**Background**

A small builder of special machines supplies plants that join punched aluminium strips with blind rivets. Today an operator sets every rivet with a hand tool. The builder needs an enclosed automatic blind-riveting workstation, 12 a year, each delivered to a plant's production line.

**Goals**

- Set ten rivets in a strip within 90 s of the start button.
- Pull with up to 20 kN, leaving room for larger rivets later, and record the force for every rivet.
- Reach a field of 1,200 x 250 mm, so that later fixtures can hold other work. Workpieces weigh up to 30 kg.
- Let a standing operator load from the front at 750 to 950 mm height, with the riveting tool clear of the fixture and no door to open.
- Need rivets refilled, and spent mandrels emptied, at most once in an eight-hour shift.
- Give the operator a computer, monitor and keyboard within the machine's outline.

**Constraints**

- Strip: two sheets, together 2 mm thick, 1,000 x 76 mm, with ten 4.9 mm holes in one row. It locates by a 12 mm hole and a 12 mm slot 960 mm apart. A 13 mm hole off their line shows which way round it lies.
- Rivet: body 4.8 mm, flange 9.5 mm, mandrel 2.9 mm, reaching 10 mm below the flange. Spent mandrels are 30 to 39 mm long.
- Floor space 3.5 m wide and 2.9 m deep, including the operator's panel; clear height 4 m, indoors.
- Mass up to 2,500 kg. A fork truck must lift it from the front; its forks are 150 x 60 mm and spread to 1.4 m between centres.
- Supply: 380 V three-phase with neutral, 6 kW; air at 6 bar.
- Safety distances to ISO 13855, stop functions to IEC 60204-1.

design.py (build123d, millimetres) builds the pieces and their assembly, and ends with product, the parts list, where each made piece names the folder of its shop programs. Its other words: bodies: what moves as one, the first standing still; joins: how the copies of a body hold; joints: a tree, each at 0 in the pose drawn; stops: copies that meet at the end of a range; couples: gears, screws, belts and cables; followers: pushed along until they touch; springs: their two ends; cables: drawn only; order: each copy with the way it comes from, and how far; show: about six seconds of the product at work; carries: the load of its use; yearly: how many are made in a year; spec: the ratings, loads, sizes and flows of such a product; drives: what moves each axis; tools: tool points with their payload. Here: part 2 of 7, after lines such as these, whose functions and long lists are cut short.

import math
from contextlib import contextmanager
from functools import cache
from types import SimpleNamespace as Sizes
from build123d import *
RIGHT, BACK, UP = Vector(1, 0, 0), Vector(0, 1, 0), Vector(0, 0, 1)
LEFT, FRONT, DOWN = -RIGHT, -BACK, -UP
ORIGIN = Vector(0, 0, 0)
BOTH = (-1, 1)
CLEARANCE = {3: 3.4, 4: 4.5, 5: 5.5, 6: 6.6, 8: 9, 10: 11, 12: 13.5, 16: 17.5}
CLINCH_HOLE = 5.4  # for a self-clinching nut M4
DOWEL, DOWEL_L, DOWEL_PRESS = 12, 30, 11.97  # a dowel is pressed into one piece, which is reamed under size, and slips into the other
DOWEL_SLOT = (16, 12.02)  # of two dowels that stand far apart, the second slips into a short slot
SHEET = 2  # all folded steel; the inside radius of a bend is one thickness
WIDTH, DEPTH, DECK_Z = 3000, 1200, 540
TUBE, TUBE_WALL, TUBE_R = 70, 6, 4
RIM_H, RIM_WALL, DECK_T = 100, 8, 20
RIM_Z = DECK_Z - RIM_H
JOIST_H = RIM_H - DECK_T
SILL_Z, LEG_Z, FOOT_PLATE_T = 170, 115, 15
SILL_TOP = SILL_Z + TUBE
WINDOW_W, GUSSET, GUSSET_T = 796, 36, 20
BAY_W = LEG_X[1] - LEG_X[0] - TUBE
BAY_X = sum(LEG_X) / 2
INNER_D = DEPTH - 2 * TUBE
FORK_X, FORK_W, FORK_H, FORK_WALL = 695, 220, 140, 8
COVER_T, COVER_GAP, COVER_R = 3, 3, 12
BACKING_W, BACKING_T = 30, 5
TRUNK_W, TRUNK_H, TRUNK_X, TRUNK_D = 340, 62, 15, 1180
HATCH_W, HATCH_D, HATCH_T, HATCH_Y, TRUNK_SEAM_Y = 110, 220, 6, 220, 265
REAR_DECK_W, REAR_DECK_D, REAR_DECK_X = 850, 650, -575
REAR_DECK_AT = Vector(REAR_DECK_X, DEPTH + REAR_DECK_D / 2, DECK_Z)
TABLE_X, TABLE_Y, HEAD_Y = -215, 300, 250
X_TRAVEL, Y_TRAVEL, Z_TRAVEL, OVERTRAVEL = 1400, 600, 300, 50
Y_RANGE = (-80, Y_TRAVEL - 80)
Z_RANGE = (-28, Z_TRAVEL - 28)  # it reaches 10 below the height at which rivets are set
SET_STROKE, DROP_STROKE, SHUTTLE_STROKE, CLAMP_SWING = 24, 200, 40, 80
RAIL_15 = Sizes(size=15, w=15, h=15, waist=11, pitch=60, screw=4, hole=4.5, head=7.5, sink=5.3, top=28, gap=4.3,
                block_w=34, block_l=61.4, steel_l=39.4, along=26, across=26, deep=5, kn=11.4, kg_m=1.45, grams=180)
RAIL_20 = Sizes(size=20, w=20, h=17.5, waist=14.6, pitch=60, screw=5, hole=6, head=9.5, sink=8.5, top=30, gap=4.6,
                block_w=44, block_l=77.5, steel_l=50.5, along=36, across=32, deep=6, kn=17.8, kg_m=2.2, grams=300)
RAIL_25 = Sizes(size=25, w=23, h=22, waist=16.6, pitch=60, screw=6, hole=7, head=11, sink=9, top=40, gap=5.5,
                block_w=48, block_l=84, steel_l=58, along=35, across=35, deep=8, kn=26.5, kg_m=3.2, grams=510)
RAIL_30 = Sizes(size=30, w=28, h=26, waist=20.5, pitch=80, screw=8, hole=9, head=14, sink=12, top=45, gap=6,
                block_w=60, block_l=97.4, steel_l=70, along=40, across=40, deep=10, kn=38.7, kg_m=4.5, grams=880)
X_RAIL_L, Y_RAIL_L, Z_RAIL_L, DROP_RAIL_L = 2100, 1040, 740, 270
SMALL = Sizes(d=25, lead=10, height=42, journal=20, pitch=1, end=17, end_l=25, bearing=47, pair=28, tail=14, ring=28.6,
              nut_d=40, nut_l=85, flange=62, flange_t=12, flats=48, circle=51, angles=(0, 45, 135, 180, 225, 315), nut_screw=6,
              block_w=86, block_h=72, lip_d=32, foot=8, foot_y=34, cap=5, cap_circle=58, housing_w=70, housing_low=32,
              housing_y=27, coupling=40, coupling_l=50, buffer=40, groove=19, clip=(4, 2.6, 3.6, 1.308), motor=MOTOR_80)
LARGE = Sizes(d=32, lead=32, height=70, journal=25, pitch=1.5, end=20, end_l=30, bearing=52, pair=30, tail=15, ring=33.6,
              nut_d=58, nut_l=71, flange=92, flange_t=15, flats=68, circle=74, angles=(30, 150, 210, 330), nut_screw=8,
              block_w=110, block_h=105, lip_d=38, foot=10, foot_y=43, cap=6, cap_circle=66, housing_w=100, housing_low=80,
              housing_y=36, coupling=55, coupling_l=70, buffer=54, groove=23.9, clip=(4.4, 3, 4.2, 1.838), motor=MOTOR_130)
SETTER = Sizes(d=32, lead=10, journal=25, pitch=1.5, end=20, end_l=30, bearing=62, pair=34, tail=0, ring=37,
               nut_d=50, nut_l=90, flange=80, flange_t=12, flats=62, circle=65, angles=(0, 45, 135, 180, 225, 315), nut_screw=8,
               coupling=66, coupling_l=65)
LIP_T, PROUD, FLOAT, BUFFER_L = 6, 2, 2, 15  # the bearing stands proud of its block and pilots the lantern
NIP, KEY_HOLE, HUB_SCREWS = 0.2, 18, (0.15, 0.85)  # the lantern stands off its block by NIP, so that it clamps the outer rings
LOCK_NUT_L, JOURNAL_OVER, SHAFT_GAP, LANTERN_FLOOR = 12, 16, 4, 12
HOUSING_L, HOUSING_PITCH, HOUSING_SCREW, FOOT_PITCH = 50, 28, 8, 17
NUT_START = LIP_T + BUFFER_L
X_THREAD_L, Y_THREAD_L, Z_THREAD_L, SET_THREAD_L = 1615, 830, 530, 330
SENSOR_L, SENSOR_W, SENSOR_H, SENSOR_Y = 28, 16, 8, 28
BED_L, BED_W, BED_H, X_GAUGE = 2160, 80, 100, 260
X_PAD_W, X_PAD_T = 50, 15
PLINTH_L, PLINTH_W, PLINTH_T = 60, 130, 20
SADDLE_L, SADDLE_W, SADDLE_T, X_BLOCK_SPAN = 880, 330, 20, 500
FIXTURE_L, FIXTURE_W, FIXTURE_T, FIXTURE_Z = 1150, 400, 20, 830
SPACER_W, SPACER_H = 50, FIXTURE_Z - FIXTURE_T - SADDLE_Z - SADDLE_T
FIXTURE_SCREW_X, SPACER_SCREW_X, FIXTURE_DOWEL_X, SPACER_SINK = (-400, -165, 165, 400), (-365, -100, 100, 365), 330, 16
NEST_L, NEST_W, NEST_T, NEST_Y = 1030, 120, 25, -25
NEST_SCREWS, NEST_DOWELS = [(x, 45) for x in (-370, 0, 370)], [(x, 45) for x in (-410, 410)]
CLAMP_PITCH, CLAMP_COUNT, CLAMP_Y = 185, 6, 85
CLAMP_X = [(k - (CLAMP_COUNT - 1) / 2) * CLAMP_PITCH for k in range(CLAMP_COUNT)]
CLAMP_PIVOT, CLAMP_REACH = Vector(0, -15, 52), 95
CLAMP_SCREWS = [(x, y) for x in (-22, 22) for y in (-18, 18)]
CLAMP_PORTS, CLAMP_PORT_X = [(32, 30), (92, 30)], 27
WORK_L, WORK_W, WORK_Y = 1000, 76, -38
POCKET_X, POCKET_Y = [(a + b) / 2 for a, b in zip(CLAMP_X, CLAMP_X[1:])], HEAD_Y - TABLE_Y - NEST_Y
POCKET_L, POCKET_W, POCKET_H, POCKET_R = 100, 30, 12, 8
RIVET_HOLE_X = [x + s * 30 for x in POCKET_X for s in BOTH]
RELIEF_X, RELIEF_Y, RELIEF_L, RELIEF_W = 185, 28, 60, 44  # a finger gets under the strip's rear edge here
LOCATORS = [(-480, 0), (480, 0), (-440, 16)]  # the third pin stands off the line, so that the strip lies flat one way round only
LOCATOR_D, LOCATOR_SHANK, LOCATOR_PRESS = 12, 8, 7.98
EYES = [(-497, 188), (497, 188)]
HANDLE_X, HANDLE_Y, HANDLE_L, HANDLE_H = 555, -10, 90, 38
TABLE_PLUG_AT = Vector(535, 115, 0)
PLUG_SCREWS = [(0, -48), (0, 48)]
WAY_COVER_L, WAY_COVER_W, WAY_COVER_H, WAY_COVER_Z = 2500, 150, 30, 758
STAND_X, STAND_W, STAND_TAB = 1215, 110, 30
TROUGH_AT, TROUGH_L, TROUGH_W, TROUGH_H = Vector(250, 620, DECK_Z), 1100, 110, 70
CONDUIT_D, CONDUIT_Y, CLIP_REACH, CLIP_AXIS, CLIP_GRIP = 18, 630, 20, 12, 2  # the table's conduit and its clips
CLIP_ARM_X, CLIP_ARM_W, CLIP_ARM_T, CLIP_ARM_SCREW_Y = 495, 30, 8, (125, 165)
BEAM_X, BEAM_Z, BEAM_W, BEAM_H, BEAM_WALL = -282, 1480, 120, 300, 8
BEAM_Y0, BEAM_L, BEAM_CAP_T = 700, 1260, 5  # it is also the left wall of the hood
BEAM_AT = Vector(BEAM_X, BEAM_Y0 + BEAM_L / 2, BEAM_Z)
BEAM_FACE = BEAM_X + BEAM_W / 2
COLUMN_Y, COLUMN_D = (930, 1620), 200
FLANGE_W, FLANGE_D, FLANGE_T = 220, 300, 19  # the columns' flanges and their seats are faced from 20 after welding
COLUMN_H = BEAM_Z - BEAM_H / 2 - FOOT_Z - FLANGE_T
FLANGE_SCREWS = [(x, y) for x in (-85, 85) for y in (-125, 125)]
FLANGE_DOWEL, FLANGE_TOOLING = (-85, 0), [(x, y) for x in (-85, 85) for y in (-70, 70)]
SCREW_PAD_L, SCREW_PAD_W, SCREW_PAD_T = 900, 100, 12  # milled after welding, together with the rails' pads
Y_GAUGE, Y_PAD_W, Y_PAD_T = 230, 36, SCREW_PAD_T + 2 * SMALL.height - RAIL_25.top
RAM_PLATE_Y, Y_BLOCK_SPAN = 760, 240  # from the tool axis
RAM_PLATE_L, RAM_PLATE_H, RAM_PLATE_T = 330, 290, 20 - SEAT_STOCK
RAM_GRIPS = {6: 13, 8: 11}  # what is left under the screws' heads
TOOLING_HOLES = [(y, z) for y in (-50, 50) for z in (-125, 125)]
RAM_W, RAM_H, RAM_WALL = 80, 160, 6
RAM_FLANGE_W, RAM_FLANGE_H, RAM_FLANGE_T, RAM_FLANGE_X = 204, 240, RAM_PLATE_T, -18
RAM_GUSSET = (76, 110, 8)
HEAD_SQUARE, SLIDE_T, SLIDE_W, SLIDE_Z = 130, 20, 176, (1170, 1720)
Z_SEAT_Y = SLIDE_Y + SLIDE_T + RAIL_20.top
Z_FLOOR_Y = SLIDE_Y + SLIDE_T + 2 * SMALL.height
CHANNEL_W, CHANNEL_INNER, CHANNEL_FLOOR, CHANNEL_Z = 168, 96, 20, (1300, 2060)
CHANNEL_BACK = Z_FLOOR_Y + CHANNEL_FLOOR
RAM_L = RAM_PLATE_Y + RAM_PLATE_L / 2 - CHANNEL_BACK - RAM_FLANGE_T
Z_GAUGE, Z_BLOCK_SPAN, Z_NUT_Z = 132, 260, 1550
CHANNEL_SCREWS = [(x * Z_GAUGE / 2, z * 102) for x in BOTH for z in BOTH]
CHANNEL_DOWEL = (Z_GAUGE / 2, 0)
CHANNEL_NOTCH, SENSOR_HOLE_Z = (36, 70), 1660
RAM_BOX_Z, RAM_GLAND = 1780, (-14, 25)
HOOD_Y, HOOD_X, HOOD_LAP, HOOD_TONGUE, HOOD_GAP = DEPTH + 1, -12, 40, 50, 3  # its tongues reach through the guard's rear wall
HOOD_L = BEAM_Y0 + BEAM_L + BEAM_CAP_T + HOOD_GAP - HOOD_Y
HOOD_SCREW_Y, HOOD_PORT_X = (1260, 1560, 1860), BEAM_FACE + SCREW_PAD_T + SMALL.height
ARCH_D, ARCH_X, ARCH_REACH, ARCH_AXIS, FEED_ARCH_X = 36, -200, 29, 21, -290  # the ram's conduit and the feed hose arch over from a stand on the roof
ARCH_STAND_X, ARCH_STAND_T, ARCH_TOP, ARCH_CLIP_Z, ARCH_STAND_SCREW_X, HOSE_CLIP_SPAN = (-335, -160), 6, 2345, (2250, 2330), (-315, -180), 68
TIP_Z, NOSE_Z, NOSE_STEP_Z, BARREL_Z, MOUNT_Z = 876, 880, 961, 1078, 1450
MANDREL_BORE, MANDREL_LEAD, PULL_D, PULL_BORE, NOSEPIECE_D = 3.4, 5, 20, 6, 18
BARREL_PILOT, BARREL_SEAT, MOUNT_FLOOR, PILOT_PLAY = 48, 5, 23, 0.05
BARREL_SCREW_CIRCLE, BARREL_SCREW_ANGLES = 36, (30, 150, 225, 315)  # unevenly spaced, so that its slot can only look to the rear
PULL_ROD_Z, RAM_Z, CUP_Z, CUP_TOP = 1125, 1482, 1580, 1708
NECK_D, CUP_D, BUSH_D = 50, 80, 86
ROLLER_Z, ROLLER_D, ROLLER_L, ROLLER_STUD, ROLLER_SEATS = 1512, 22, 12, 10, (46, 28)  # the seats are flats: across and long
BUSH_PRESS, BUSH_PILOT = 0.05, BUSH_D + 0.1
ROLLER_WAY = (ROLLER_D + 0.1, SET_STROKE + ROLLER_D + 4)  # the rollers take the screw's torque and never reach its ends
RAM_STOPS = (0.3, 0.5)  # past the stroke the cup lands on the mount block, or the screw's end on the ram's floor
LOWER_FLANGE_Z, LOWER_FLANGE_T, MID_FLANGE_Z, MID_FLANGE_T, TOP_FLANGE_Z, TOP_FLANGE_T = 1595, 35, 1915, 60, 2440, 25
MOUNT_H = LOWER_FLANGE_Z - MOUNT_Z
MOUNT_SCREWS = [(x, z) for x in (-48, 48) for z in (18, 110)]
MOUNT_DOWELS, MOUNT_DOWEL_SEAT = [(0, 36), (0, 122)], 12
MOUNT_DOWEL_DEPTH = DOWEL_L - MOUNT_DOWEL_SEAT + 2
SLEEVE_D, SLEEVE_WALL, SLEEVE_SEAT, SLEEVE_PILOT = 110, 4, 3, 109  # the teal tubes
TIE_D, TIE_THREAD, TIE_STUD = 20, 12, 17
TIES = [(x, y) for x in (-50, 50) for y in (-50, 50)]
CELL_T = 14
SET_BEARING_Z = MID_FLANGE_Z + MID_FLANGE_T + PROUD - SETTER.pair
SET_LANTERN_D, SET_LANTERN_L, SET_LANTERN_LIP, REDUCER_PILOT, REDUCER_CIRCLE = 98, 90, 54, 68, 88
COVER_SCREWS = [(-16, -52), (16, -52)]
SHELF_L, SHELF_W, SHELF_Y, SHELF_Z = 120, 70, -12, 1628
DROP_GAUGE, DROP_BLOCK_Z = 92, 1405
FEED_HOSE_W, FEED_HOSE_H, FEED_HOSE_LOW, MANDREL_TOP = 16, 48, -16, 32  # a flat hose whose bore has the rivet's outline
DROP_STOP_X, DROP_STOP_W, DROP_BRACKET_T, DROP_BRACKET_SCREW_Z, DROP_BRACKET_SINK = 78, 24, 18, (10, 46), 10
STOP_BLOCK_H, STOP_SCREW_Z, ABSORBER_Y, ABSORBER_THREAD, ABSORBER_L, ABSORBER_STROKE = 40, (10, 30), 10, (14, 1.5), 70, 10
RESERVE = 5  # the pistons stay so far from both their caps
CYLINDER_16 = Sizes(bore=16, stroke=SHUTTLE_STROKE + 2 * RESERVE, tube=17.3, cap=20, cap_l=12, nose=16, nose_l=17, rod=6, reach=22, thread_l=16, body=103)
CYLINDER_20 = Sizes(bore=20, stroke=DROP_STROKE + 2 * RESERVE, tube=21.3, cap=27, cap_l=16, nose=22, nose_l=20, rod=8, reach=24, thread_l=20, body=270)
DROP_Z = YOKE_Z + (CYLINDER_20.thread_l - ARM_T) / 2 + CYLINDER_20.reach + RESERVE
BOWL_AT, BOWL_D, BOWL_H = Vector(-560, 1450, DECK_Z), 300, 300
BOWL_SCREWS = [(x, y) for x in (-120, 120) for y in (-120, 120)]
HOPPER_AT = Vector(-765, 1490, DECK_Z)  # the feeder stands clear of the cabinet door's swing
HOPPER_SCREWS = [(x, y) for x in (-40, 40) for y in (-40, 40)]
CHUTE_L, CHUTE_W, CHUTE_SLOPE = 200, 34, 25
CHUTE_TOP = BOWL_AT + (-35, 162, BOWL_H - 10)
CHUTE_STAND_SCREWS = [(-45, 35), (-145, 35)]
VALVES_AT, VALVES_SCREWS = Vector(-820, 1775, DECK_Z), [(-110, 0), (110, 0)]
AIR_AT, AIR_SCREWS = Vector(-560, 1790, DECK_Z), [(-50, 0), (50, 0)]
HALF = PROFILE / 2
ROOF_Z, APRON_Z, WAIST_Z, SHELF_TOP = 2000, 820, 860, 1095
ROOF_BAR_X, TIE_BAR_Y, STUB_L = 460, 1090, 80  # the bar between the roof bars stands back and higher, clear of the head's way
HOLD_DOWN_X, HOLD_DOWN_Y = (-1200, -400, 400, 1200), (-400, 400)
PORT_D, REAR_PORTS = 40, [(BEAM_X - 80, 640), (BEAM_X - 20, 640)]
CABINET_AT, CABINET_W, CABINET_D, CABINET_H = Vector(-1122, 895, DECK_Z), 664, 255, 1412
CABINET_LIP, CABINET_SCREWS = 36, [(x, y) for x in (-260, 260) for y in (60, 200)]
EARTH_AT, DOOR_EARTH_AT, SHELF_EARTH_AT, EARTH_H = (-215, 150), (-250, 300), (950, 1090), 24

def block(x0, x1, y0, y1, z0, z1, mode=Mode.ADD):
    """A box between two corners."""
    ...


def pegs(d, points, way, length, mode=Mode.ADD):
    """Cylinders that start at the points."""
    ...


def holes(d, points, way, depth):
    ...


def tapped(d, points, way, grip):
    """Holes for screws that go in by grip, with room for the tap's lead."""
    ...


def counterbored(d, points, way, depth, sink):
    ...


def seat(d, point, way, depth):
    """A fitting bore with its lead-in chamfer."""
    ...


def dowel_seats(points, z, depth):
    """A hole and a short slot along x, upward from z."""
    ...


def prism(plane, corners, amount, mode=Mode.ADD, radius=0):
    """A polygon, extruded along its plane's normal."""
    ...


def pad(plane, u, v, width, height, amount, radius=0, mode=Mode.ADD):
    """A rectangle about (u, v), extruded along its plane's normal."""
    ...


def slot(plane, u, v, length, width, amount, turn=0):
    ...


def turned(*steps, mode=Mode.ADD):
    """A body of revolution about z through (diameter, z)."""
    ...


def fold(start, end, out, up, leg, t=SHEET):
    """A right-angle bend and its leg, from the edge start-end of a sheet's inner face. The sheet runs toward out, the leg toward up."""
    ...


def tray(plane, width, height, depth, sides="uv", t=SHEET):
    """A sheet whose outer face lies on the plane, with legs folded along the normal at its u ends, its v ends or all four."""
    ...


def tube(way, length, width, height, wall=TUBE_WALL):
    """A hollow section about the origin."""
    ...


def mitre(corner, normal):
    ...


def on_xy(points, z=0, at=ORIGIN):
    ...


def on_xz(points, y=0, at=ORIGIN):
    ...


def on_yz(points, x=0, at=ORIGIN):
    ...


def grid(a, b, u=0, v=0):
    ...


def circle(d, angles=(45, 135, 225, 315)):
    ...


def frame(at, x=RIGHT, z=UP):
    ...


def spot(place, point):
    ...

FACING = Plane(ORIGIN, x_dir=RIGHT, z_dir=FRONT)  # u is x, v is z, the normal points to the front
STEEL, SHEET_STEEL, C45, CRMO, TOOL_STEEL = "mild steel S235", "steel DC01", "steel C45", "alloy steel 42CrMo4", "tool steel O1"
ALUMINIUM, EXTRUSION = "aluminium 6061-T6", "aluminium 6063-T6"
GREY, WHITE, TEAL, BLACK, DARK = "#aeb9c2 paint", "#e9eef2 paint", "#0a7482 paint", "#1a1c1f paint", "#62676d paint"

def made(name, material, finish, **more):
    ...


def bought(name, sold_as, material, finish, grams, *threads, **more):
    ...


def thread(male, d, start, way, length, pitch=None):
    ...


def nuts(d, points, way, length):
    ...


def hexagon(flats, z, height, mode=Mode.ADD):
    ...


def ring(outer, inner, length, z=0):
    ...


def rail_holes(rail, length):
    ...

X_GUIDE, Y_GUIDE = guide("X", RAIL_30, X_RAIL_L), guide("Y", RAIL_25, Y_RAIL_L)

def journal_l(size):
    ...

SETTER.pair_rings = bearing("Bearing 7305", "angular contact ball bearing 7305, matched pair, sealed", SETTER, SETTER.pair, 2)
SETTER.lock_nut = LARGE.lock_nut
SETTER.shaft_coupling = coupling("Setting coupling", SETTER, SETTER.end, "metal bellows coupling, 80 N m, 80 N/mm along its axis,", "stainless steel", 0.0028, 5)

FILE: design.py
@bought("Limit sensor", "flat inductive proximity switch 24 V PNP, 4 mm range", "PBT", "#e0b020 plastic", 12)
def make_limit_sensor():
    with BuildPart() as sensor:
        pad(Plane.XY, 0, 0, SENSOR_L, SENSOR_W, SENSOR_H, 1.5)
        holes(CLEARANCE[3], [ORIGIN], UP, SENSOR_H)
        holes(6.5, [(0, 0, 4)], UP, 4)
    return sensor.part


def air_cylinder(name, size):
    """A round cylinder (ISO 6432) with its shoulder on z = 0 and its rod, drawn in to the reserve, toward +z."""
    sold_as = f"ISO 6432 air cylinder, bore {size.bore}, stroke {size.stroke}, nose mounted, with reed switches"
    inside = size.body - size.cap_l

    @bought(f"{name} cylinder", sold_as, "stainless steel 304 and aluminium", "aluminium", 0.8 * size.body, thread(True, size.nose, ORIGIN, UP, size.nose_l, 1.5))
    def make_cylinder():
        with BuildPart() as body:
            turned((0, -size.body), (size.cap, -size.body), (size.cap, -inside), (size.tube, -inside), (size.tube, -size.cap_l), (size.cap, -size.cap_l),
                   (size.cap, 0), (size.nose, 0), (size.nose, size.nose_l), (size.rod + 0.06, size.nose_l), (size.rod + 0.06, -size.cap_l),
                   (size.bore, -size.cap_l), (size.bore, -inside), (0, -inside))
        return body.part

    @bought(f"{name} rod", sold_as, "stainless steel", "chrome", 0.45 * size.body, thread(True, size.rod, (0, 0, size.reach + RESERVE), UP, size.thread_l))
    def make_rod():
        with BuildPart() as rod:
            pegs(size.rod, [(0, 0, RESERVE - inside)], UP, inside + size.reach + size.thread_l)
            pegs(size.bore - 0.06, [(0, 0, RESERVE - inside)], UP, inside - size.cap_l - size.stroke)
        return rod.part
    return make_cylinder, make_rod


SHUTTLE_CYLINDER, DROP_CYLINDER = air_cylinder("Shuttle", CYLINDER_16), air_cylinder("Drop", CYLINDER_20)


# ================================================================ Screw drives: Y and Z share their pieces
def motor_face(size):
    return -journal_l(size) - size.end_l - SHAFT_GAP - size.motor.shaft_l


def block_middle(size):
    return (LIP_T + PROUD - size.pair) / 2


def block_feet(size):
    return grid(FOOT_PITCH, 2 * size.foot_y, block_middle(size))


def seat_feet(size, length):
    """The screws of both bearing blocks, in the drive's frame."""
    return block_feet(size) + [(length - FLOAT - x, y) for x, y in block_feet(size)]


def housing_middle(size):
    """From the nut's outer face."""
    return size.flange_t + HOUSING_L / 2


def sensor_spots(size, travel):
    first = NUT_START + OVERTRAVEL + housing_middle(size) - HOUSING_L / 2 - SENSOR_L / 2
    return [(first, SENSOR_Y), (first + travel + HOUSING_L + SENSOR_L, SENSOR_Y)]


def bearing_block(size):
    face, axis = PROUD - size.pair, Vector(0, 0, size.height)
    with BuildPart() as part:
        block(face, LIP_T, -size.block_w / 2, size.block_w / 2, 0, size.block_h)
        seat(size.bearing, axis + (face, 0, 0), RIGHT, -face)
        holes(size.lip_d, [axis], RIGHT, LIP_T)  # the lip clears the inner ring of a 7204 B or 7205 B
        tapped(size.cap, on_yz(circle(size.cap_circle), face, axis), RIGHT, 25 - LANTERN_FLOOR)
        holes(CLEARANCE[size.foot], on_xy(block_feet(size)), UP, size.block_h)
    return part.part


def key_holes(size, outside, face):
    """A key reaches each of the coupling's screws through these; face is the lantern's, from the bearing's."""
    holes(KEY_HOLE, [(0, outside, JOURNAL_OVER + 2 + face + share * size.coupling_l) for share in HUB_SCREWS], FRONT, outside)


def lantern(size):
    """Clamps the bearing pair's outer rings and carries the motor; z runs from the block to the motor."""
    motor, length = size.motor, PROUD - NIP - size.pair - motor_face(size)
    with BuildPart() as part:
        pad(Plane.XY, 0, 0, motor.square, motor.square, length)
        seat(motor.pilot, (0, 0, length), DOWN, length - LANTERN_FLOOR)
        seat(size.bearing, ORIGIN, UP, PROUD - NIP)
        holes(size.bearing - 7, [ORIGIN], UP, LANTERN_FLOOR)
        holes(CLEARANCE[size.cap], on_xy(circle(size.cap_circle)), UP, LANTERN_FLOOR)
        tapped(motor.screw, on_xy(circle(motor.circle), length), DOWN, 2 * motor.screw + 2)
        key_holes(size, motor.square / 2, PROUD - NIP)
    return part.part


def nut_housing(size):
    with BuildPart() as part:
        block(-HOUSING_L / 2, HOUSING_L / 2, -size.housing_w / 2, size.housing_w / 2, -size.housing_low, size.height)
        seat(size.nut_d, (-HOUSING_L / 2, 0, 0), RIGHT, HOUSING_L)
        tapped(size.nut_screw, on_yz(circle(size.circle, size.angles), -HOUSING_L / 2), RIGHT, 2 * size.nut_screw + 1)
        tapped(HOUSING_SCREW, on_xy(grid(HOUSING_PITCH, 2 * size.housing_y), size.height), DOWN, 14)
    return part.part


@made("Small bearing block", C45, "blackened steel")
def make_small_bearing_block():
    return bearing_block(SMALL)


@made("Large bearing block", C45, "blackened steel")
def make_large_bearing_block():
    return bearing_block(LARGE)


@made("Small lantern", ALUMINIUM, "aluminium")
def make_small_lantern():
    return lantern(SMALL)


@made("Large lantern", ALUMINIUM, "aluminium")
def make_large_lantern():
    return lantern(LARGE)


@made("Small nut housing", C45, "blackened steel")
def make_small_nut_housing():
    return nut_housing(SMALL)


@made("Large nut housing", C45, "blackened steel")
def make_large_nut_housing():
    return nut_housing(LARGE)


SMALL.parts = make_small_bearing_block, make_small_lantern, make_small_nut_housing
LARGE.parts = make_large_bearing_block, make_large_lantern, make_large_nut_housing


def drive_start(size, travel_end):
    """Where the fixed bearing's shoulder lies when the housing's middle goes as far as travel_end."""
    return travel_end + OVERTRAVEL + NUT_START + housing_middle(size)


X_DRIVE = frame((drive_start(LARGE, X_TRAVEL / 2), TABLE_Y, DECK_Z + PLINTH_T), LEFT, UP)
Y_DRIVE = frame((BEAM_FACE + SCREW_PAD_T, drive_start(SMALL, HEAD_Y + RAM_PLATE_Y + Y_RANGE[1]), BEAM_Z), FRONT, RIGHT)
Z_DRIVE = frame((0, HEAD_Y + Z_FLOOR_Y, drive_start(SMALL, Z_NUT_Z + Z_RANGE[1])), DOWN, FRONT)
Y_RAIL_Y = HEAD_Y + RAM_PLATE_Y + sum(Y_RANGE) / 2
Z_RAIL_Z = Z_NUT_Z + sum(Z_RANGE) / 2


def seen_from(origin, place, points):
    """Points of a frame's seat, in the coordinates of a piece that stands at origin."""
    return [spot(place, p) - origin for p in on_xy(points)]


def carriage_screws(rail, span, gauge):
    """The screws of four blocks, along and across the travel."""
    return [p for u, v in grid(span, gauge) for p in grid(rail.along, rail.across, u, v)]


# ================================================================ Base
DECK_AT = Vector(0, DEPTH / 2, DECK_Z)
TRUNK_AT = Vector(TRUNK_X, DEPTH / 2, SILL_TOP + TRUNK_H)
HATCH_AT = Vector(0, HATCH_Y - DEPTH / 2, 0)
HATCH_SCREWS = [(i * (HATCH_W / 2 - 12), k * (HATCH_D / 2 - 12)) for i in (-1, 0, 1) for k in (-1, 0, 1) if i or k]
STAND_SCREWS = [(STAND_TAB / 2 + 3, y) for y in (-35, 35)]
TROUGH_SCREWS = [(x, CONDUIT_Y + CLIP_REACH - TROUGH_AT.Y) for x in (-500, 500, 250)]  # the last also holds the conduit's clip


def rim(length, hold_downs):
    with BuildPart() as part:
        tube(RIGHT, length, TUBE, RIM_H, RIM_WALL)
        for s in BOTH:
            mitre((s * (length - TUBE) / 2, 0, 0), (s, 1, 0))
        holes(8, [(x, HALF - TUBE / 2, RIM_H / 2) for x in hold_downs], DOWN, RIM_WALL)
    return part.part


def length_of_tube(way, length, width, height, wall=TUBE_WALL):
    with BuildPart() as part:
        tube(way, length, width, height, wall)
    return part.part


@made("Long rim", STEEL, GREY)
def make_long_rim():
    return rim(WIDTH, HOLD_DOWN_X)


@made("Side rim", STEEL, GREY)
def make_side_rim():
    return rim(DEPTH, HOLD_DOWN_Y)


@made("Leg", STEEL, GREY)
def make_leg():
    return length_of_tube(UP, RIM_Z - LEG_Z, TUBE, TUBE)


@made("Middle sill", STEEL, GREY)
def make_middle_sill():
    return length_of_tube(RIGHT, WINDOW_W, TUBE, TUBE)


@made("Outer sill", STEEL, GREY)
def make_outer_sill():
    return length_of_tube(RIGHT, BAY_W, TUBE, TUBE)


@made("Cross sill", STEEL, GREY)
def make_cross_sill():
    return length_of_tube(BACK, INNER_D, TUBE, TUBE)


@made("Joist", STEEL, GREY)
def make_joist():
    return length_of_tube(BACK, INNER_D, JOIST_H, TUBE)


@made("Fork tube", STEEL, GREY)
def make_fork_tube():
    return length_of_tube(BACK, DEPTH, FORK_H, FORK_W, FORK_WALL)


@made("Outrigger", STEEL, GREY)
def make_outrigger():
    return length_of_tube(BACK, REAR_DECK_D - TUBE, JOIST_H, TUBE)


@made("Rear joist", STEEL, GREY)
def make_rear_joist():
    return length_of_tube(RIGHT, REAR_DECK_W, TUBE, JOIST_H)


@made("Foot plate", STEEL, GREY)
def make_foot_plate():
    with BuildPart() as part:
        pad(Plane.XY, 0, 0, TUBE, TUBE, FOOT_PLATE_T, TUBE_R)
        holes(16, [ORIGIN], UP, FOOT_PLATE_T)
    return part.part


@bought("Levelling foot", "levelling foot M16 x 100, steel base 80, 1500 kg", "zinc steel", "zinc steel", 620, thread(True, 16, (0, 0, 35), UP, 100))
def make_levelling_foot():
    with BuildPart() as foot:
        turned((0, 0), (80, 0), (80, 6), (30, 20), (16, 22), (16, 134), (14, 135), (0, 135))
        hexagon(17, 22, 12)
    return foot.part


@made("Window gusset", STEEL, GREY)
def make_window_gusset():
    with BuildPart() as part:
        prism(Plane.XY, [(0, 0), (GUSSET, 0), (GUSSET, 2), (2, GUSSET), (0, GUSSET)], GUSSET_T)
    return part.part


@made("Backing strip", STEEL, GREY)
def make_backing_strip():
    with BuildPart() as part:
        Box(BACKING_W, BACKING_T, RIM_Z - SILL_TOP)
    return part.part


@made("Base cover", STEEL, GREY)
def make_base_cover():
    high = RIM_Z - SILL_TOP
    with BuildPart() as part:
        plane = FACING.offset(-COVER_T / 2)
        pad(plane, 0, 0, BAY_W - 2 * COVER_GAP, high - 2 * COVER_GAP, COVER_T, COVER_R)
        pad(plane, FORK_X - BAY_X, high / 2, FORK_W + 2 * COVER_GAP, 2 * (FORK_H + COVER_GAP), COVER_T, 6, Mode.SUBTRACT)
    return part.part


@made("Side cover", STEEL, GREY)
def make_side_cover():
    with BuildPart() as part:
        pad(FACING.offset(-COVER_T / 2), 0, 0, INNER_D - 2 * COVER_GAP, RIM_Z - SILL_TOP - 2 * COVER_GAP, COVER_T, COVER_R)
    return part.part


def column_foot(y, origin):
    """Room for the tap and the reamer under a column's seat."""
    holes(20, on_xy(FLANGE_SCREWS + [FLANGE_DOWEL], 0, Vector(BEAM_X, y, DECK_Z) - origin), DOWN, DECK_T)


@made("Column seat", STEEL, GREY)
def make_column_seat():
    with BuildPart() as part:  # both are faced in the set-up in which the X rails' pads are milled
        pad(Plane.XY, 0, 0, FLANGE_W, FLANGE_D, FLANGE_T, 10)
        holes(16, on_xy(FLANGE_SCREWS), UP, FLANGE_T)
        holes(CLEARANCE[6], on_xy(FLANGE_TOOLING), UP, FLANGE_T)
        holes(DOWEL_PRESS, on_xy([FLANGE_DOWEL]), UP, FLANGE_T)
    return part.part


@made("Deck", STEEL, GREY)
def make_deck():
    with BuildPart() as part:
        pad(Plane.XY.offset(-DECK_T), 0, 0, WIDTH - 2 * TUBE, INNER_D, DECK_T, 2)
        column_foot(COLUMN_Y[0], DECK_AT)
        holes(8, on_xy(CABINET_SCREWS, 0, CABINET_AT - DECK_AT), DOWN, DECK_T)
        holes(6, on_xy(TROUGH_SCREWS, 0, TROUGH_AT - DECK_AT) + on_xy([EARTH_AT], 0, CABINET_AT - DECK_AT), DOWN, DECK_T)
        holes(6, [(s * (STAND_X + x), TABLE_Y + y - DECK_AT.Y, 0) for s in BOTH for x, y in STAND_SCREWS], DOWN, DECK_T)
        tapped(3, seen_from(DECK_AT + UP * PLINTH_T, X_DRIVE, sensor_spots(LARGE, X_TRAVEL)), DOWN, 6)
    return part.part


CHUTE = frame(CHUTE_TOP, LEFT, UP) * Rot(0, CHUTE_SLOPE, 0)  # x runs down the slope
CHUTE_STAND = Pos(CHUTE_TOP.X, CHUTE_TOP.Y + CHUTE_W / 2, DECK_Z)


@made("Feeder deck", STEEL, GREY)
def make_feeder_deck():
    with BuildPart() as part:
        pad(Plane.XY.offset(-DECK_T), 0, 0, REAR_DECK_W, REAR_DECK_D, DECK_T, TUBE_R)
        column_foot(COLUMN_Y[1], REAR_DECK_AT)
        for at, screws in ((BOWL_AT, BOWL_SCREWS), (HOPPER_AT, HOPPER_SCREWS), (VALVES_AT, VALVES_SCREWS), (AIR_AT, AIR_SCREWS)):
            holes(8, on_xy(screws, 0, at - REAR_DECK_AT), DOWN, DECK_T)
        holes(8, seen_from(REAR_DECK_AT, CHUTE_STAND, CHUTE_STAND_SCREWS), DOWN, DECK_T)
    return part.part


@made("Trunk", SHEET_STEEL, WHITE)
def make_trunk():
    with BuildPart() as part:
        tray(Plane(ORIGIN, x_dir=RIGHT, z_dir=DOWN), TRUNK_W, TRUNK_D, TRUNK_H)
        slot(FACING.offset(TRUNK_D / 2 - SHEET), 0, -38, 186, 4, SHEET)
        pad(Plane.XY.offset(-SHEET), HATCH_AT.X, HATCH_AT.Y, HATCH_W - 44, HATCH_D - 44, SHEET, 6, Mode.SUBTRACT)
        holes(CLINCH_HOLE, on_xy(HATCH_SCREWS, 0, HATCH_AT), DOWN, SHEET)
        for s in BOTH:  # the seam across its top
            slot(Plane.XY.offset(-SHEET), s * (TRUNK_W + HATCH_W - 20) / 4, TRUNK_SEAM_Y - DEPTH / 2, (TRUNK_W - HATCH_W) / 2 - 20, SHEET, SHEET)
    return part.part


@made("Trunk hatch", STEEL, DARK)
def make_trunk_hatch():
    with BuildPart() as part:
        pad(Plane.XY, 0, 0, HATCH_W, HATCH_D, HATCH_T, 5)
        holes(CLEARANCE[4], on_xy(HATCH_SCREWS), UP, HATCH_T)
    return part.part


# ================================================================ X bed, table and fixture
@made("Bed tube", STEEL, GREY)
def make_bed_tube():
    return length_of_tube(RIGHT, BED_L, BED_W, BED_H)


def rail_pad(guide, width, thick):
    with BuildPart() as part:
        pad(Plane.XY, 0, 0, guide.length + 10, width, thick)
        tapped(guide.size.screw, [(x, 0, thick) for x in rail_holes(guide.size, guide.length)], DOWN, 12)
    return part.part


@made("X rail pad", STEEL, GREY)
def make_x_rail_pad():
    return rail_pad(X_GUIDE, X_PAD_W, X_PAD_T)


@made("Plinth", STEEL, GREY)
def make_plinth():
    with BuildPart() as part:
        pad(Plane.XY.offset(-PLINTH_T), block_middle(LARGE), 0, PLINTH_L, PLINTH_W, PLINTH_T)
        holes(LARGE.foot, on_xy(block_feet(LARGE)), DOWN, PLINTH_T)
    return part.part


FIXTURE_SCREWS, SPACER_SCREWS = ([(x, s * X_GAUGE / 2) for x in row for s in BOTH] for row in (FIXTURE_SCREW_X, SPACER_SCREW_X))
SPACER_DOWELS = [(s * FIXTURE_DOWEL_X, 0) for s in BOTH]
FIXTURE_DOWELS = [(x, X_GAUGE / 2) for x, _ in SPACER_DOWELS]  # the rear spacer is dowelled to the saddle, and the plate to it
CLIP_ARM_SCREWS, CLIP_SPOT = [(CLIP_ARM_X, y) for y in CLIP_ARM_SCREW_Y], (CLIP_ARM_X, CONDUIT_Y + CLIP_REACH - TABLE_Y)
HANDLE_SCREWS = [(0, s * HANDLE_L / 2) for s in BOTH]


@made("Saddle", STEEL, "blackened steel")
def make_saddle():
    with BuildPart() as part:
        pad(Plane.XY, 0, 0, SADDLE_L, SADDLE_W, SADDLE_T, 10)
        for s in BOTH:
            pad(Plane.XY, s * 240, 0, 300, 150, SADDLE_T, 20, Mode.SUBTRACT)
        counterbored(8, on_xy(carriage_screws(RAIL_30, X_BLOCK_SPAN, X_GAUGE) + grid(HOUSING_PITCH, 2 * LARGE.housing_y), SADDLE_T), DOWN, SADDLE_T, 9)
        holes(10, on_xy(SPACER_SCREWS), UP, SADDLE_T)
        holes(DOWEL_PRESS, on_xy(FIXTURE_DOWELS), UP, SADDLE_T)
    return part.part


@made("Table spacer", ALUMINIUM, "aluminium")
def make_table_spacer():
    with BuildPart() as part:
        pad(Plane.XY, 0, 0, SADDLE_L, SPACER_W, SPACER_H)
        counterbored(10, [(x, 0, SPACER_H) for x in SPACER_SCREW_X], DOWN, SPACER_H, SPACER_SINK)
        tapped(10, [(x, 0, SPACER_H) for x in FIXTURE_SCREW_X], DOWN, 21)
        holes(DOWEL_PRESS, on_xy(SPACER_DOWELS, SPACER_H), DOWN, DOWEL_L / 2 + 3)
        dowel_seats(SPACER_DOWELS, 0, DOWEL_L / 2 + 3)
    return part.part


@made("Fixture plate", ALUMINIUM, "aluminium")
def make_fixture_plate():
    with BuildPart() as part:
        pad(Plane.XY.offset(-FIXTURE_T), 0, 0, FIXTURE_L, FIXTURE_W, FIXTURE_T, 3)
        counterbored(10, on_xy(FIXTURE_SCREWS), DOWN, FIXTURE_T, 10.5)
        dowel_seats(FIXTURE_DOWELS, -FIXTURE_T, FIXTURE_T)
        holes(DOWEL_PRESS, on_xy(NEST_DOWELS, 0, BACK * NEST_Y), DOWN, FIXTURE_T)
        holes(8, on_xy(NEST_SCREWS, 0, BACK * NEST_Y) + on_xy(EYES), DOWN, FIXTURE_T)
        holes(6, [p for x in CLAMP_X for p in on_xy(CLAMP_SCREWS, 0, Vector(x, CLAMP_Y, 0))] + on_xy(PLUG_SCREWS, 0, TABLE_PLUG_AT) + on_xy(CLIP_ARM_SCREWS), DOWN, FIXTURE_T)
        holes(CLEARANCE[5], [p for s in BOTH for p in on_xy(HANDLE_SCREWS, 0, Vector(s * HANDLE_X, HANDLE_Y, 0))], DOWN, FIXTURE_T)
    return part.part


@made("Nest", ALUMINIUM, "aluminium")
def make_nest():
    with BuildPart() as part:
        pad(Plane.XY, 0, 0, NEST_L, NEST_W, NEST_T)
        for x in POCKET_X:  # room for the rivets' blind heads
            pad(Plane.XY.offset(NEST_T - POCKET_H), x, POCKET_Y, POCKET_L, POCKET_W, POCKET_H, POCKET_R, Mode.SUBTRACT)
        for s in BOTH:
            pad(Plane.XY.offset(NEST_T - POCKET_H), s * RELIEF_X, RELIEF_Y, RELIEF_L, RELIEF_W, POCKET_H, POCKET_R, Mode.SUBTRACT)
        counterbored(8, on_xy(NEST_SCREWS, NEST_T), DOWN, NEST_T, 9)
        dowel_seats(NEST_DOWELS, 0, NEST_T)
        holes(LOCATOR_PRESS, on_xy(LOCATORS, 0, BACK * (WORK_Y - NEST_Y)), UP, NEST_T)
    return part.part


@bought("Locating pin", f"tapered locating pin {LOCATOR_D} with press shank {LOCATOR_SHANK} m6", "steel", "ground steel", 12)
def make_locating_pin():
    with BuildPart() as pin:
        turned((0, -12), (LOCATOR_SHANK - 1, -12), (LOCATOR_SHANK, -11), (LOCATOR_SHANK, 0), (LOCATOR_D, 0), (LOCATOR_D, 4), (LOCATOR_D - 3, 7), (0, 7))
    return pin.part


@bought("Workpiece", "the customer's punched aluminium strip", "aluminium", "aluminium", 410, prop=True)
def make_workpiece():
    with BuildPart() as part:
        pad(Plane.XY, 0, 0, WORK_L, WORK_W, SHEET, 6)
        holes(4.9, [(x, HEAD_Y - TABLE_Y - WORK_Y, 0) for x in RIVET_HOLE_X], UP, SHEET)
        holes(LOCATOR_D + 0.05, on_xy(LOCATORS[:1]), UP, SHEET)
        slot(Plane.XY, *LOCATORS[1], LOCATOR_D + 2, LOCATOR_D + 0.05, SHEET)
        holes(LOCATOR_D + 1, on_xy(LOCATORS[2:]), UP, SHEET)
    return part.part


CLAMP = "toggle clamp with air cylinder, bore 25, self-locking, with position switch"


@bought("Clamp body", CLAMP, "steel", "zinc steel", 780)
def make_clamp_body():
    with BuildPart() as clamp:
        pad(Plane.XY, 0, 0, 58, 54, 6, 4)
        for x in (-14, 7):  # cheeks
            prism(Plane.YZ.offset(x), [(-27, 5), (27, 5), (27, 58), (14, 66), (-20, 66), (-27, 58)], 7)
        block(-17, 17, 26, 38, 24, 58)
        pegs(29, [(0, 38, 41)], BACK, 48)
        block(-17, 17, 86, 98, 24, 58)
        pegs(10, on_yz(CLAMP_PORTS, -CLAMP_PORT_X), RIGHT, 2 * CLAMP_PORT_X)  # air ports, through from side to side
        pegs(8, [CLAMP_PIVOT + LEFT * 17], RIGHT, 34)
        holes(CLEARANCE[6], on_xy(CLAMP_SCREWS), UP, 6)
    return clamp.part


@bought("Clamp arm", CLAMP, "steel", "blackened steel", 160)
def make_clamp_arm():
    y, z = CLAMP_PIVOT.Y, CLAMP_PIVOT.Z
    with BuildPart() as arm:
        pegs(24, [CLAMP_PIVOT + LEFT * 6.9], RIGHT, 13.8)
        prism(Plane.YZ.offset(-6.9), [(y, z + 11), (-CLAMP_REACH - 9, z + 2), (-CLAMP_REACH - 9, z - 9), (y, z - 9)], 13.8)
        pegs(8, [(0, -CLAMP_REACH, NEST_T + SHEET)], UP, 36)  # spindle and pad
        pegs(16, [(0, -CLAMP_REACH, NEST_T + SHEET)], UP, 7)
        holes(8.06, [CLAMP_PIVOT + LEFT * 7], RIGHT, 14)
    return arm.part


@bought("Handle", f"bow handle {HANDLE_L} mm, M5", "stainless steel", "stainless steel", 70, *nuts(5, on_xy(HANDLE_SCREWS), UP, 13))
def make_handle():
    with BuildPart() as handle:
        with BuildLine(Plane.YZ) as bow:
            FilletPolyline((-HANDLE_L / 2, 0), (-HANDLE_L / 2, HANDLE_H - 4), (HANDLE_L / 2, HANDLE_H - 4), (HANDLE_L / 2, 0), radius=12)
        with BuildSketch(Plane.XY):
            with Locations(HANDLE_SCREWS[0]):
                Circle(4.5)
        sweep(path=bow.line)
        holes(5, on_xy(HANDLE_SCREWS), UP, 13)
    return handle.part


TABLE_PLUG = "heavy-duty modular connector for air and 24 V, surface housing and hood"


@bought("Table socket", TABLE_PLUG, "aluminium", "#7b848b paint", 420)
def make_table_socket():
    with BuildPart() as socket:
        pad(Plane.XY, 0, 0, 78, 116, 6, 5)
        pad(Plane.XY, 0, 0, 74, 74, 58, 6)
        holes(CLEARANCE[6], on_xy(PLUG_SCREWS), UP, 6)
    return socket.part


@bought("Table plug", TABLE_PLUG, "aluminium", "#c9d1d8 paint", 380)
def make_table_plug():
    with BuildPart() as hood:
        for z, size in ((66, 74), (138, 60)):
            with BuildSketch(Plane.XY.offset(z)):
                RectangleRounded(size, size, 6)
        loft()
        pad(Plane.XY.offset(58), 0, 0, 84, 80, 8, 6)
        pad(Plane.XY.offset(130), 0, 0, 66, 66, 8, 6)
        for s in BOTH:  # locking lever
            prism(Plane.YZ.offset(s * 42 - 2), [(12, 58), (12, 66), (-40, 84), (-48, 84), (-48, 76), (-10, 58)], 4)
        pegs(7, [(-42, -44, 80)], RIGHT, 84)
        hexagon(28, 138, 10)
        pegs(26, [(0, 0, 148)], UP, 12)
    return hood.part


@made("Conduit arm", STEEL, "blackened steel")
def make_conduit_arm():
    with BuildPart() as part:  # under the fixture plate, it draws the conduit's rolling loop along
        block(CLIP_ARM_X - CLIP_ARM_W / 2, CLIP_ARM_X + CLIP_ARM_W / 2, CLIP_ARM_SCREW_Y[0] - 15, CLIP_SPOT[1] + 15, -CLIP_ARM_T, 0)
        holes(CLEARANCE[6], on_xy(CLIP_ARM_SCREWS), DOWN, CLIP_ARM_T)
        holes(6, on_xy([CLIP_SPOT]), DOWN, CLIP_ARM_T)
    return part.part


def conduit_clip(name, d, reach, axis):
    @bought(name, f"rubber-lined steel clip for a {d} mm conduit, M6", "zinc steel", "zinc steel", 0.9 * d)
    def make_clip():
        with BuildPart() as clip:
            pegs(2 * axis, [(-7.5, -reach, axis)], RIGHT, 15)
            block(-7.5, 7.5, -reach, 7.5, 0, CLIP_GRIP)
            holes(d, [(-7.5, -reach, axis)], RIGHT, 15)
            holes(6.4, [ORIGIN], UP, CLIP_GRIP)
        return clip.part
    return make_clip


make_conduit_clip, make_arch_clip = conduit_clip("Conduit clip", CONDUIT_D, CLIP_REACH, CLIP_AXIS), conduit_clip("Arch clip", ARCH_D, ARCH_REACH, ARCH_AXIS)

@made("Way cover", EXTRUSION, "aluminium")
def make_way_cover():
    with BuildPart() as part:
        pad(Plane.XY.offset(-WAY_COVER_H), 0, 0, WAY_COVER_L, WAY_COVER_W, WAY_COVER_H)
        pad(Plane.XY.offset(-WAY_COVER_H), 0, 0, WAY_COVER_L, WAY_COVER_W - 2 * SHEET, WAY_COVER_H - SHEET, mode=Mode.SUBTRACT)
        holes(CLEARANCE[4], [(s * (STAND_X + x), y, 0) for s in BOTH for x, y in STAND_SCREWS], DOWN, SHEET)
    return part.part


@made("Cover stand", SHEET_STEEL, GREY)
def make_cover_stand():
    high = WAY_COVER_Z - SHEET - DECK_Z
    with BuildPart() as part:
        tray(Plane.YZ.shift_origin((0, 0, high / 2)), STAND_W, high, STAND_TAB, "v")
        holes(CLEARANCE[6], on_xy(STAND_SCREWS), UP, SHEET)
        holes(CLINCH_HOLE, on_xy(STAND_SCREWS, high), DOWN, SHEET)
        holes(50, [(0, 0, 90)], RIGHT, SHEET)
    return part.part


@made("Cable trough", SHEET_STEEL, GREY)
def make_cable_trough():
    with BuildPart() as part:
        tray(Plane.XY, TROUGH_L, TROUGH_W, TROUGH_H, "v")
        holes(CLEARANCE[6], on_xy(TROUGH_SCREWS), UP, SHEET)
    return part.part


# ================================================================ Bridge, ram and Z channel
HOOD_SCREWS = [(BEAM_FACE - HOOD_LAP / 2, y) for y in HOOD_SCREW_Y]
BOX_SCREWS = [(-30, -50), (30, 50)]


@made("Column flange", STEEL, WHITE)
def make_column_flange():
    with BuildPart() as part:
        pad(Plane.XY, 0, 0, FLANGE_W, FLANGE_D, FLANGE_T, 10)
        holes(CLEARANCE[16], on_xy(FLANGE_SCREWS), UP, FLANGE_T)
        holes(CLEARANCE[6], on_xy(FLANGE_TOOLING), UP, FLANGE_T)
        slot(Plane.XY, *FLANGE_DOWEL, *DOWEL_SLOT, FLANGE_T, 90)  # the two dowels line the beam up, whatever the columns' distance
    return part.part


@made("Column", STEEL, WHITE)
def make_column():
    return length_of_tube(UP, COLUMN_H, BEAM_W, COLUMN_D, BEAM_WALL)


@made("Beam", STEEL, WHITE)
def make_beam():
    with BuildPart() as part:
        tube(BACK, BEAM_L, BEAM_H, BEAM_W, BEAM_WALL)
        holes(SMALL.foot, seen_from(BEAM_AT, Y_DRIVE, seat_feet(SMALL, Y_THREAD_L)), LEFT, SCREW_PAD_T + BEAM_WALL)
        holes(6, on_xy(HOOD_SCREWS, BEAM_Z + BEAM_H / 2, -BEAM_AT), DOWN, BEAM_WALL)
    return part.part


@made("Beam cap", STEEL, WHITE)
def make_beam_cap():
    with BuildPart() as part:
        pad(FACING, 0, 0, BEAM_W, BEAM_H, BEAM_CAP_T, TUBE_R)
    return part.part


@made("Y rail pad", STEEL, WHITE)
def make_y_rail_pad():
    return rail_pad(Y_GUIDE, Y_PAD_W, Y_PAD_T)


@made("Y screw pad", STEEL, WHITE)
def make_y_screw_pad():
    with BuildPart() as part:
        pad(Plane.XY.offset(-SCREW_PAD_T), (Y_THREAD_L - FLOAT) / 2, 0, SCREW_PAD_L, SCREW_PAD_W, SCREW_PAD_T)
        holes(SMALL.foot, on_xy(seat_feet(SMALL, Y_THREAD_L)), DOWN, SCREW_PAD_T)
        tapped(3, on_xy(sensor_spots(SMALL, Y_TRAVEL)), DOWN, 6)
    return part.part


HOOD_AT, HOOD_PORT = Vector(HOOD_X, HOOD_Y + HOOD_L / 2, BEAM_Z), Vector(HOOD_PORT_X, HOOD_Y + HOOD_L, BEAM_Z)


@made("Rear hood", SHEET_STEEL, GREY)
def make_rear_hood():
    wide, front = HOOD_X - BEAM_FACE + HOOD_LAP, -HOOD_L / 2
    with BuildPart() as part:  # the origin is the middle of its outer face; with the beam it shuts the Y axis in, to gaps of 3
        a, b = HOOD_L / 2 - 2 * SHEET, BEAM_H / 2 - SHEET
        block(-SHEET, 0, front, a, -b, b)
        for s, reach in ((1, wide), (-1, wide - HOOD_LAP - SHEET)):
            fold((-SHEET, front, s * b), (-SHEET, a, s * b), UP * s, LEFT, reach - 2 * SHEET)
            block(-reach, -2 * SHEET, front - HOOD_TONGUE, front, s * BEAM_H / 2, s * (BEAM_H / 2 + SHEET))
        fold((-SHEET, a, -b), (-SHEET, a, b), BACK, LEFT, wide - 2 * SHEET)
        holes(CLEARANCE[6], on_xy(HOOD_SCREWS, BEAM_Z + BEAM_H / 2, -HOOD_AT), UP, SHEET)
        holes(PORT_D, [HOOD_PORT - HOOD_AT], FRONT, SHEET)
    return part.part


RAM_HOUSING_SCREWS = grid(HOUSING_PITCH, 2 * SMALL.housing_y)
RAM_TUBE_Y = CHANNEL_BACK + RAM_FLANGE_T + RAM_L / 2


@made("Ram plate", STEEL, WHITE)
def make_ram_plate():
    with BuildPart() as part:
        pad(Plane.YZ, 0, 0, RAM_PLATE_L, RAM_PLATE_H, RAM_PLATE_T, 8)
        counterbored(6, on_yz(carriage_screws(RAIL_25, Y_BLOCK_SPAN, Y_GAUGE), RAM_PLATE_T), LEFT, RAM_PLATE_T, RAM_PLATE_T - RAM_GRIPS[6])
        counterbored(HOUSING_SCREW, on_yz(RAM_HOUSING_SCREWS, RAM_PLATE_T), LEFT, RAM_PLATE_T, RAM_PLATE_T - RAM_GRIPS[8])
        holes(CLEARANCE[5], on_yz(TOOLING_HOLES), RIGHT, RAM_PLATE_T)
    return part.part


@made("Ram tube", STEEL, WHITE)
def make_ram_tube():
    with BuildPart() as part:
        tube(BACK, RAM_L, RAM_H, RAM_W, RAM_WALL)
        holes(15, on_yz(RAM_HOUSING_SCREWS, RAM_W / 2, BACK * (RAM_PLATE_Y - RAM_TUBE_Y)), LEFT, RAM_W)  # for the nut housing's screws
    return part.part


@made("Ram flange", STEEL, WHITE)
def make_ram_flange():
    with BuildPart() as part:
        pad(FACING.offset(-RAM_FLANGE_T), RAM_FLANGE_X, 0, RAM_FLANGE_W, RAM_FLANGE_H, RAM_FLANGE_T, 8)
        slot(FACING.offset(-RAM_FLANGE_T), 0, CHANNEL_Z[0] - BEAM_Z, 2 * CHANNEL_NOTCH[1], CHANNEL_NOTCH[0], RAM_FLANGE_T, 90)  # the Z channel's notch runs on through it
        holes(CLEARANCE[10], on_xz(CHANNEL_SCREWS), BACK, RAM_FLANGE_T)
        holes(DOWEL, on_xz([CHANNEL_DOWEL]), BACK, RAM_FLANGE_T)
    return part.part


@made("Ram gusset", STEEL, WHITE)
def make_ram_gusset():
    wide, long, thick = RAM_GUSSET
    with BuildPart() as part:
        prism(Plane.XY.offset(-thick / 2), [(0, 0), (wide, 0), (wide, 10), (10, long), (0, long)], thick)
    return part.part


CHANNEL_AT = Vector(0, HEAD_Y + CHANNEL_BACK, BEAM_Z)


@made("Z channel", ALUMINIUM, "aluminium")
def make_z_channel():
    low, high, top = CHANNEL_Z[0] - BEAM_Z, CHANNEL_Z[1] - BEAM_Z, Z_SEAT_Y - CHANNEL_BACK
    with BuildPart() as part:
        block(-CHANNEL_W / 2, CHANNEL_W / 2, top, 0, low, high)
        block(-CHANNEL_INNER / 2, CHANNEL_INNER / 2, top, -CHANNEL_FLOOR, low, high, Mode.SUBTRACT)
        slot(FACING, 0, low, 2 * CHANNEL_NOTCH[1], CHANNEL_NOTCH[0], CHANNEL_FLOOR, 90)  # the shuttle's cylinder rises into this
        holes(24, [(SENSOR_Y, 0, SENSOR_HOLE_Z - BEAM_Z)], FRONT, CHANNEL_FLOOR)
        tapped(RAIL_20.screw, [(s * Z_GAUGE / 2, top, Z_RAIL_Z - BEAM_Z + z) for s in BOTH for z in rail_holes(RAIL_20, Z_RAIL_L)], BACK, 11)
        holes(SMALL.foot, seen_from(CHANNEL_AT, Z_DRIVE, seat_feet(SMALL, Z_THREAD_L)), BACK, CHANNEL_FLOOR)
        tapped(3, seen_from(CHANNEL_AT, Z_DRIVE, sensor_spots(SMALL, Z_TRAVEL)), BACK, 6)
        tapped(10, on_xz(CHANNEL_SCREWS), FRONT, 20)
        holes(DOWEL_PRESS, on_xz([CHANNEL_DOWEL]), FRONT, DOWEL_L / 2 + 3)
        holes(5, on_xz(BOX_SCREWS, 0, UP * (RAM_BOX_Z - BEAM_Z)), FRONT, CHANNEL_FLOOR)
    return part.part


@bought("Ram junction box", "junction box 90 x 80 x 50 with terminals and glands", "aluminium", "#8d969c paint", 520)
def make_ram_junction_box():
    with BuildPart() as box:
        pad(FACING.offset(-3), 0, 0, 90, 116, 3, 5)
        pad(FACING.offset(-50), 0, 0, 90, 80, 50, 6)
        pegs(ARCH_D + 8, on_xy([RAM_GLAND], 40), UP, 16)
        holes(CLEARANCE[5], on_xz(BOX_SCREWS), BACK, 3)
    return box.part


TIE_BAR_Z = ROOF_Z + STUB_L + HALF
ARCH_STAND_SCREWS, ARCH_CLIP_SCREWS = [(x, TIE_BAR_Z) for x in ARCH_STAND_SCREW_X], [(ARCH_X + ARCH_REACH, z) for z in ARCH_CLIP_Z]
HOSE_CLIP_SCREWS = [(FEED_ARCH_X + s * HOSE_CLIP_SPAN / 2, z) for s in BOTH for z in ARCH_CLIP_Z]


@made("Arch stand", STEEL, GREY)
def make_arch_stand():
    left, right = ARCH_STAND_X
    with BuildPart() as part:
        prism(FACING.offset(-ARCH_STAND_T), [(left, TIE_BAR_Z - HALF), (right, TIE_BAR_Z - HALF), (right, ARCH_TOP), (left, ARCH_TOP)], ARCH_STAND_T, radius=6)
        holes(CLEARANCE[6], on_xz(ARCH_STAND_SCREWS), BACK, ARCH_STAND_T)
        holes(6, on_xz(ARCH_CLIP_SCREWS + HOSE_CLIP_SCREWS), BACK, ARCH_STAND_T)
    return part.part


@bought("Hose clip", f"steel saddle for a flat hose {FEED_HOSE_W} x {FEED_HOSE_H}, M6", "zinc steel", "zinc steel", 28)
def make_hose_clip():
    with BuildPart() as clip:
        block(-HOSE_CLIP_SPAN / 2 - 7.5, HOSE_CLIP_SPAN / 2 + 7.5, 0, CLIP_GRIP, -7.5, 7.5)
        block(-FEED_HOSE_H / 2 - CLIP_GRIP, FEED_HOSE_H / 2 + CLIP_GRIP, 0, FEED_HOSE_W + CLIP_GRIP, -7.5, 7.5)
        block(-FEED_HOSE_H / 2, FEED_HOSE_H / 2, 0, FEED_HOSE_W, -7.5, 7.5, Mode.SUBTRACT)
        holes(6.4, [(s * HOSE_CLIP_SPAN / 2, 0, 0) for s in BOTH], BACK, CLIP_GRIP)
    return clip.part


# ================================================================ Setting head
DROP_RAIL_Z = DROP_BLOCK_Z - DROP_STROKE / 2
DROP_BRACKET_SCREWS, STOP_SCREWS = [(DROP_STOP_X, DROP_Z + z) for z in DROP_BRACKET_SCREW_Z], [(DROP_STOP_X, SLIDE_Z[0] + z) for z in STOP_SCREW_Z]
BARREL_SCREWS = circle(BARREL_SCREW_CIRCLE, BARREL_SCREW_ANGLES)


@made("Z slide", ALUMINIUM, "aluminium")
def make_z_slide():
    def at(points):
        return on_xz(points, 0, DOWN * Z_NUT_Z)
    with BuildPart() as part:  # the origin lies on its front face, over the nut
        block(-SLIDE_W / 2, SLIDE_W / 2, 0, SLIDE_T, SLIDE_Z[0] - Z_NUT_Z, SLIDE_Z[1] - Z_NUT_Z)
        counterbored(5, on_xz([(x, z) for z, x in carriage_screws(RAIL_20, Z_BLOCK_SPAN, Z_GAUGE)]), BACK, SLIDE_T, 9)
        counterbored(HOUSING_SCREW, on_xz(grid(2 * SMALL.housing_y, HOUSING_PITCH)), BACK, SLIDE_T, 9)
        holes(10, at([(x, MOUNT_Z + z) for x, z in MOUNT_SCREWS]), BACK, SLIDE_T)
        holes(DOWEL_PRESS, at([(x, MOUNT_Z + z) for x, z in MOUNT_DOWELS]), BACK, MOUNT_DOWEL_SEAT + 1)
        holes(4, at([(s * DROP_GAUGE / 2, DROP_RAIL_Z + z) for s in BOTH for z in rail_holes(RAIL_15, DROP_RAIL_L)]), BACK, SLIDE_T)
        holes(6, at(DROP_BRACKET_SCREWS), BACK, SLIDE_T)
        holes(CLEARANCE[8], at(STOP_SCREWS), BACK, SLIDE_T)
    return part.part


def head_plate(thick):
    pad(Plane.XY, 0, 0, HEAD_SQUARE, HEAD_SQUARE, thick)


@made("Mount block", "aluminium 7075-T6", "aluminium")
def make_mount_block():
    half = HEAD_SQUARE / 2
    with BuildPart() as part:
        head_plate(MOUNT_H)
        seat(BUSH_PILOT, (0, 0, MOUNT_H), DOWN, 5)
        holes(CUP_D + 3, [(0, 0, MOUNT_H)], DOWN, LOWER_FLANGE_Z - CUP_Z + RAM_STOPS[0])
        holes(NECK_D + 2, [(0, 0, MOUNT_FLOOR)], UP, MOUNT_H)
        seat(BARREL_PILOT + PILOT_PLAY, ORIGIN, UP, BARREL_SEAT)
        holes(PULL_D + 2, [ORIGIN], UP, MOUNT_FLOOR)
        holes(CLEARANCE[6], on_xy(BARREL_SCREWS), UP, MOUNT_FLOOR)
        slot(Plane.YZ.offset(-half), 0, ROLLER_Z - MOUNT_Z + SET_STROKE / 2, ROLLER_WAY[1], ROLLER_WAY[0], HEAD_SQUARE, 90)
        tapped(TIE_THREAD, on_xy(TIES, MOUNT_H), DOWN, TIE_STUD)
        counterbored(10, on_xz(MOUNT_SCREWS, -half), BACK, HEAD_SQUARE, 17)
        holes(DOWEL, on_xz(MOUNT_DOWELS[:1], half), FRONT, MOUNT_DOWEL_DEPTH)
        slot(FACING.offset(-half), *MOUNT_DOWELS[1], *DOWEL_SLOT, MOUNT_DOWEL_DEPTH, 90)
        tapped(4, on_xy(COVER_SCREWS), UP, 9)
    return part.part


SHELF_SCREW_Y, SHELF_SCREW_Z = (SHELF_Y - 16, SHELF_Y + 24), SHELF_Z - 18


@made("Lower flange", ALUMINIUM, BLACK)
def make_lower_flange():
    with BuildPart() as part:
        head_plate(LOWER_FLANGE_T)
        seat(SLEEVE_PILOT + PILOT_PLAY, (0, 0, LOWER_FLANGE_T), DOWN, SLEEVE_SEAT)
        holes(BUSH_D, [ORIGIN], UP, LOWER_FLANGE_T)
        holes(CLEARANCE[TIE_THREAD], on_xy(TIES), UP, LOWER_FLANGE_T)
        tapped(5, [(HEAD_SQUARE / 2, y, SHELF_SCREW_Z - LOWER_FLANGE_Z) for y in SHELF_SCREW_Y], LEFT, 10)
    return part.part


@bought("Ram bush", f"plain bronze bush {CUP_D} x {BUSH_D} x 35 with graphite plugs", "phosphor bronze", "bronze", 235)
def make_ram_bush():
    return ring(BUSH_D + BUSH_PRESS, CUP_D + 0.08, LOWER_FLANGE_T)


CELL_FLOOR, CELL_SLOT = SET_BEARING_Z - CELL_T - MID_FLANGE_Z, 10


@made("Bearing flange", ALUMINIUM, BLACK)
def make_bearing_flange():
    with BuildPart() as part:
        head_plate(MID_FLANGE_T)
        seat(SLEEVE_PILOT + PILOT_PLAY, ORIGIN, UP, SLEEVE_SEAT)
        seat(SETTER.bearing, (0, 0, MID_FLANGE_T), DOWN, MID_FLANGE_T - CELL_FLOOR)
        holes(SETTER.d + 6, [ORIGIN], UP, MID_FLANGE_T)
        holes(TIE_D + 0.5, on_xy(TIES), UP, MID_FLANGE_T)
        tapped(5, on_xy(circle(REDUCER_CIRCLE), MID_FLANGE_T), DOWN, 15)
        long = 2 * (MID_FLANGE_T - CELL_FLOOR) - CELL_T + CELL_SLOT
        slot(FACING.offset(-HEAD_SQUARE / 2), 0, MID_FLANGE_T, long, CELL_SLOT, HEAD_SQUARE / 2, 90)  # the load cell's cable goes down this with the cell
    return part.part


HEAD_BOX_SCREWS = [(-48, 0), (48, -24)]
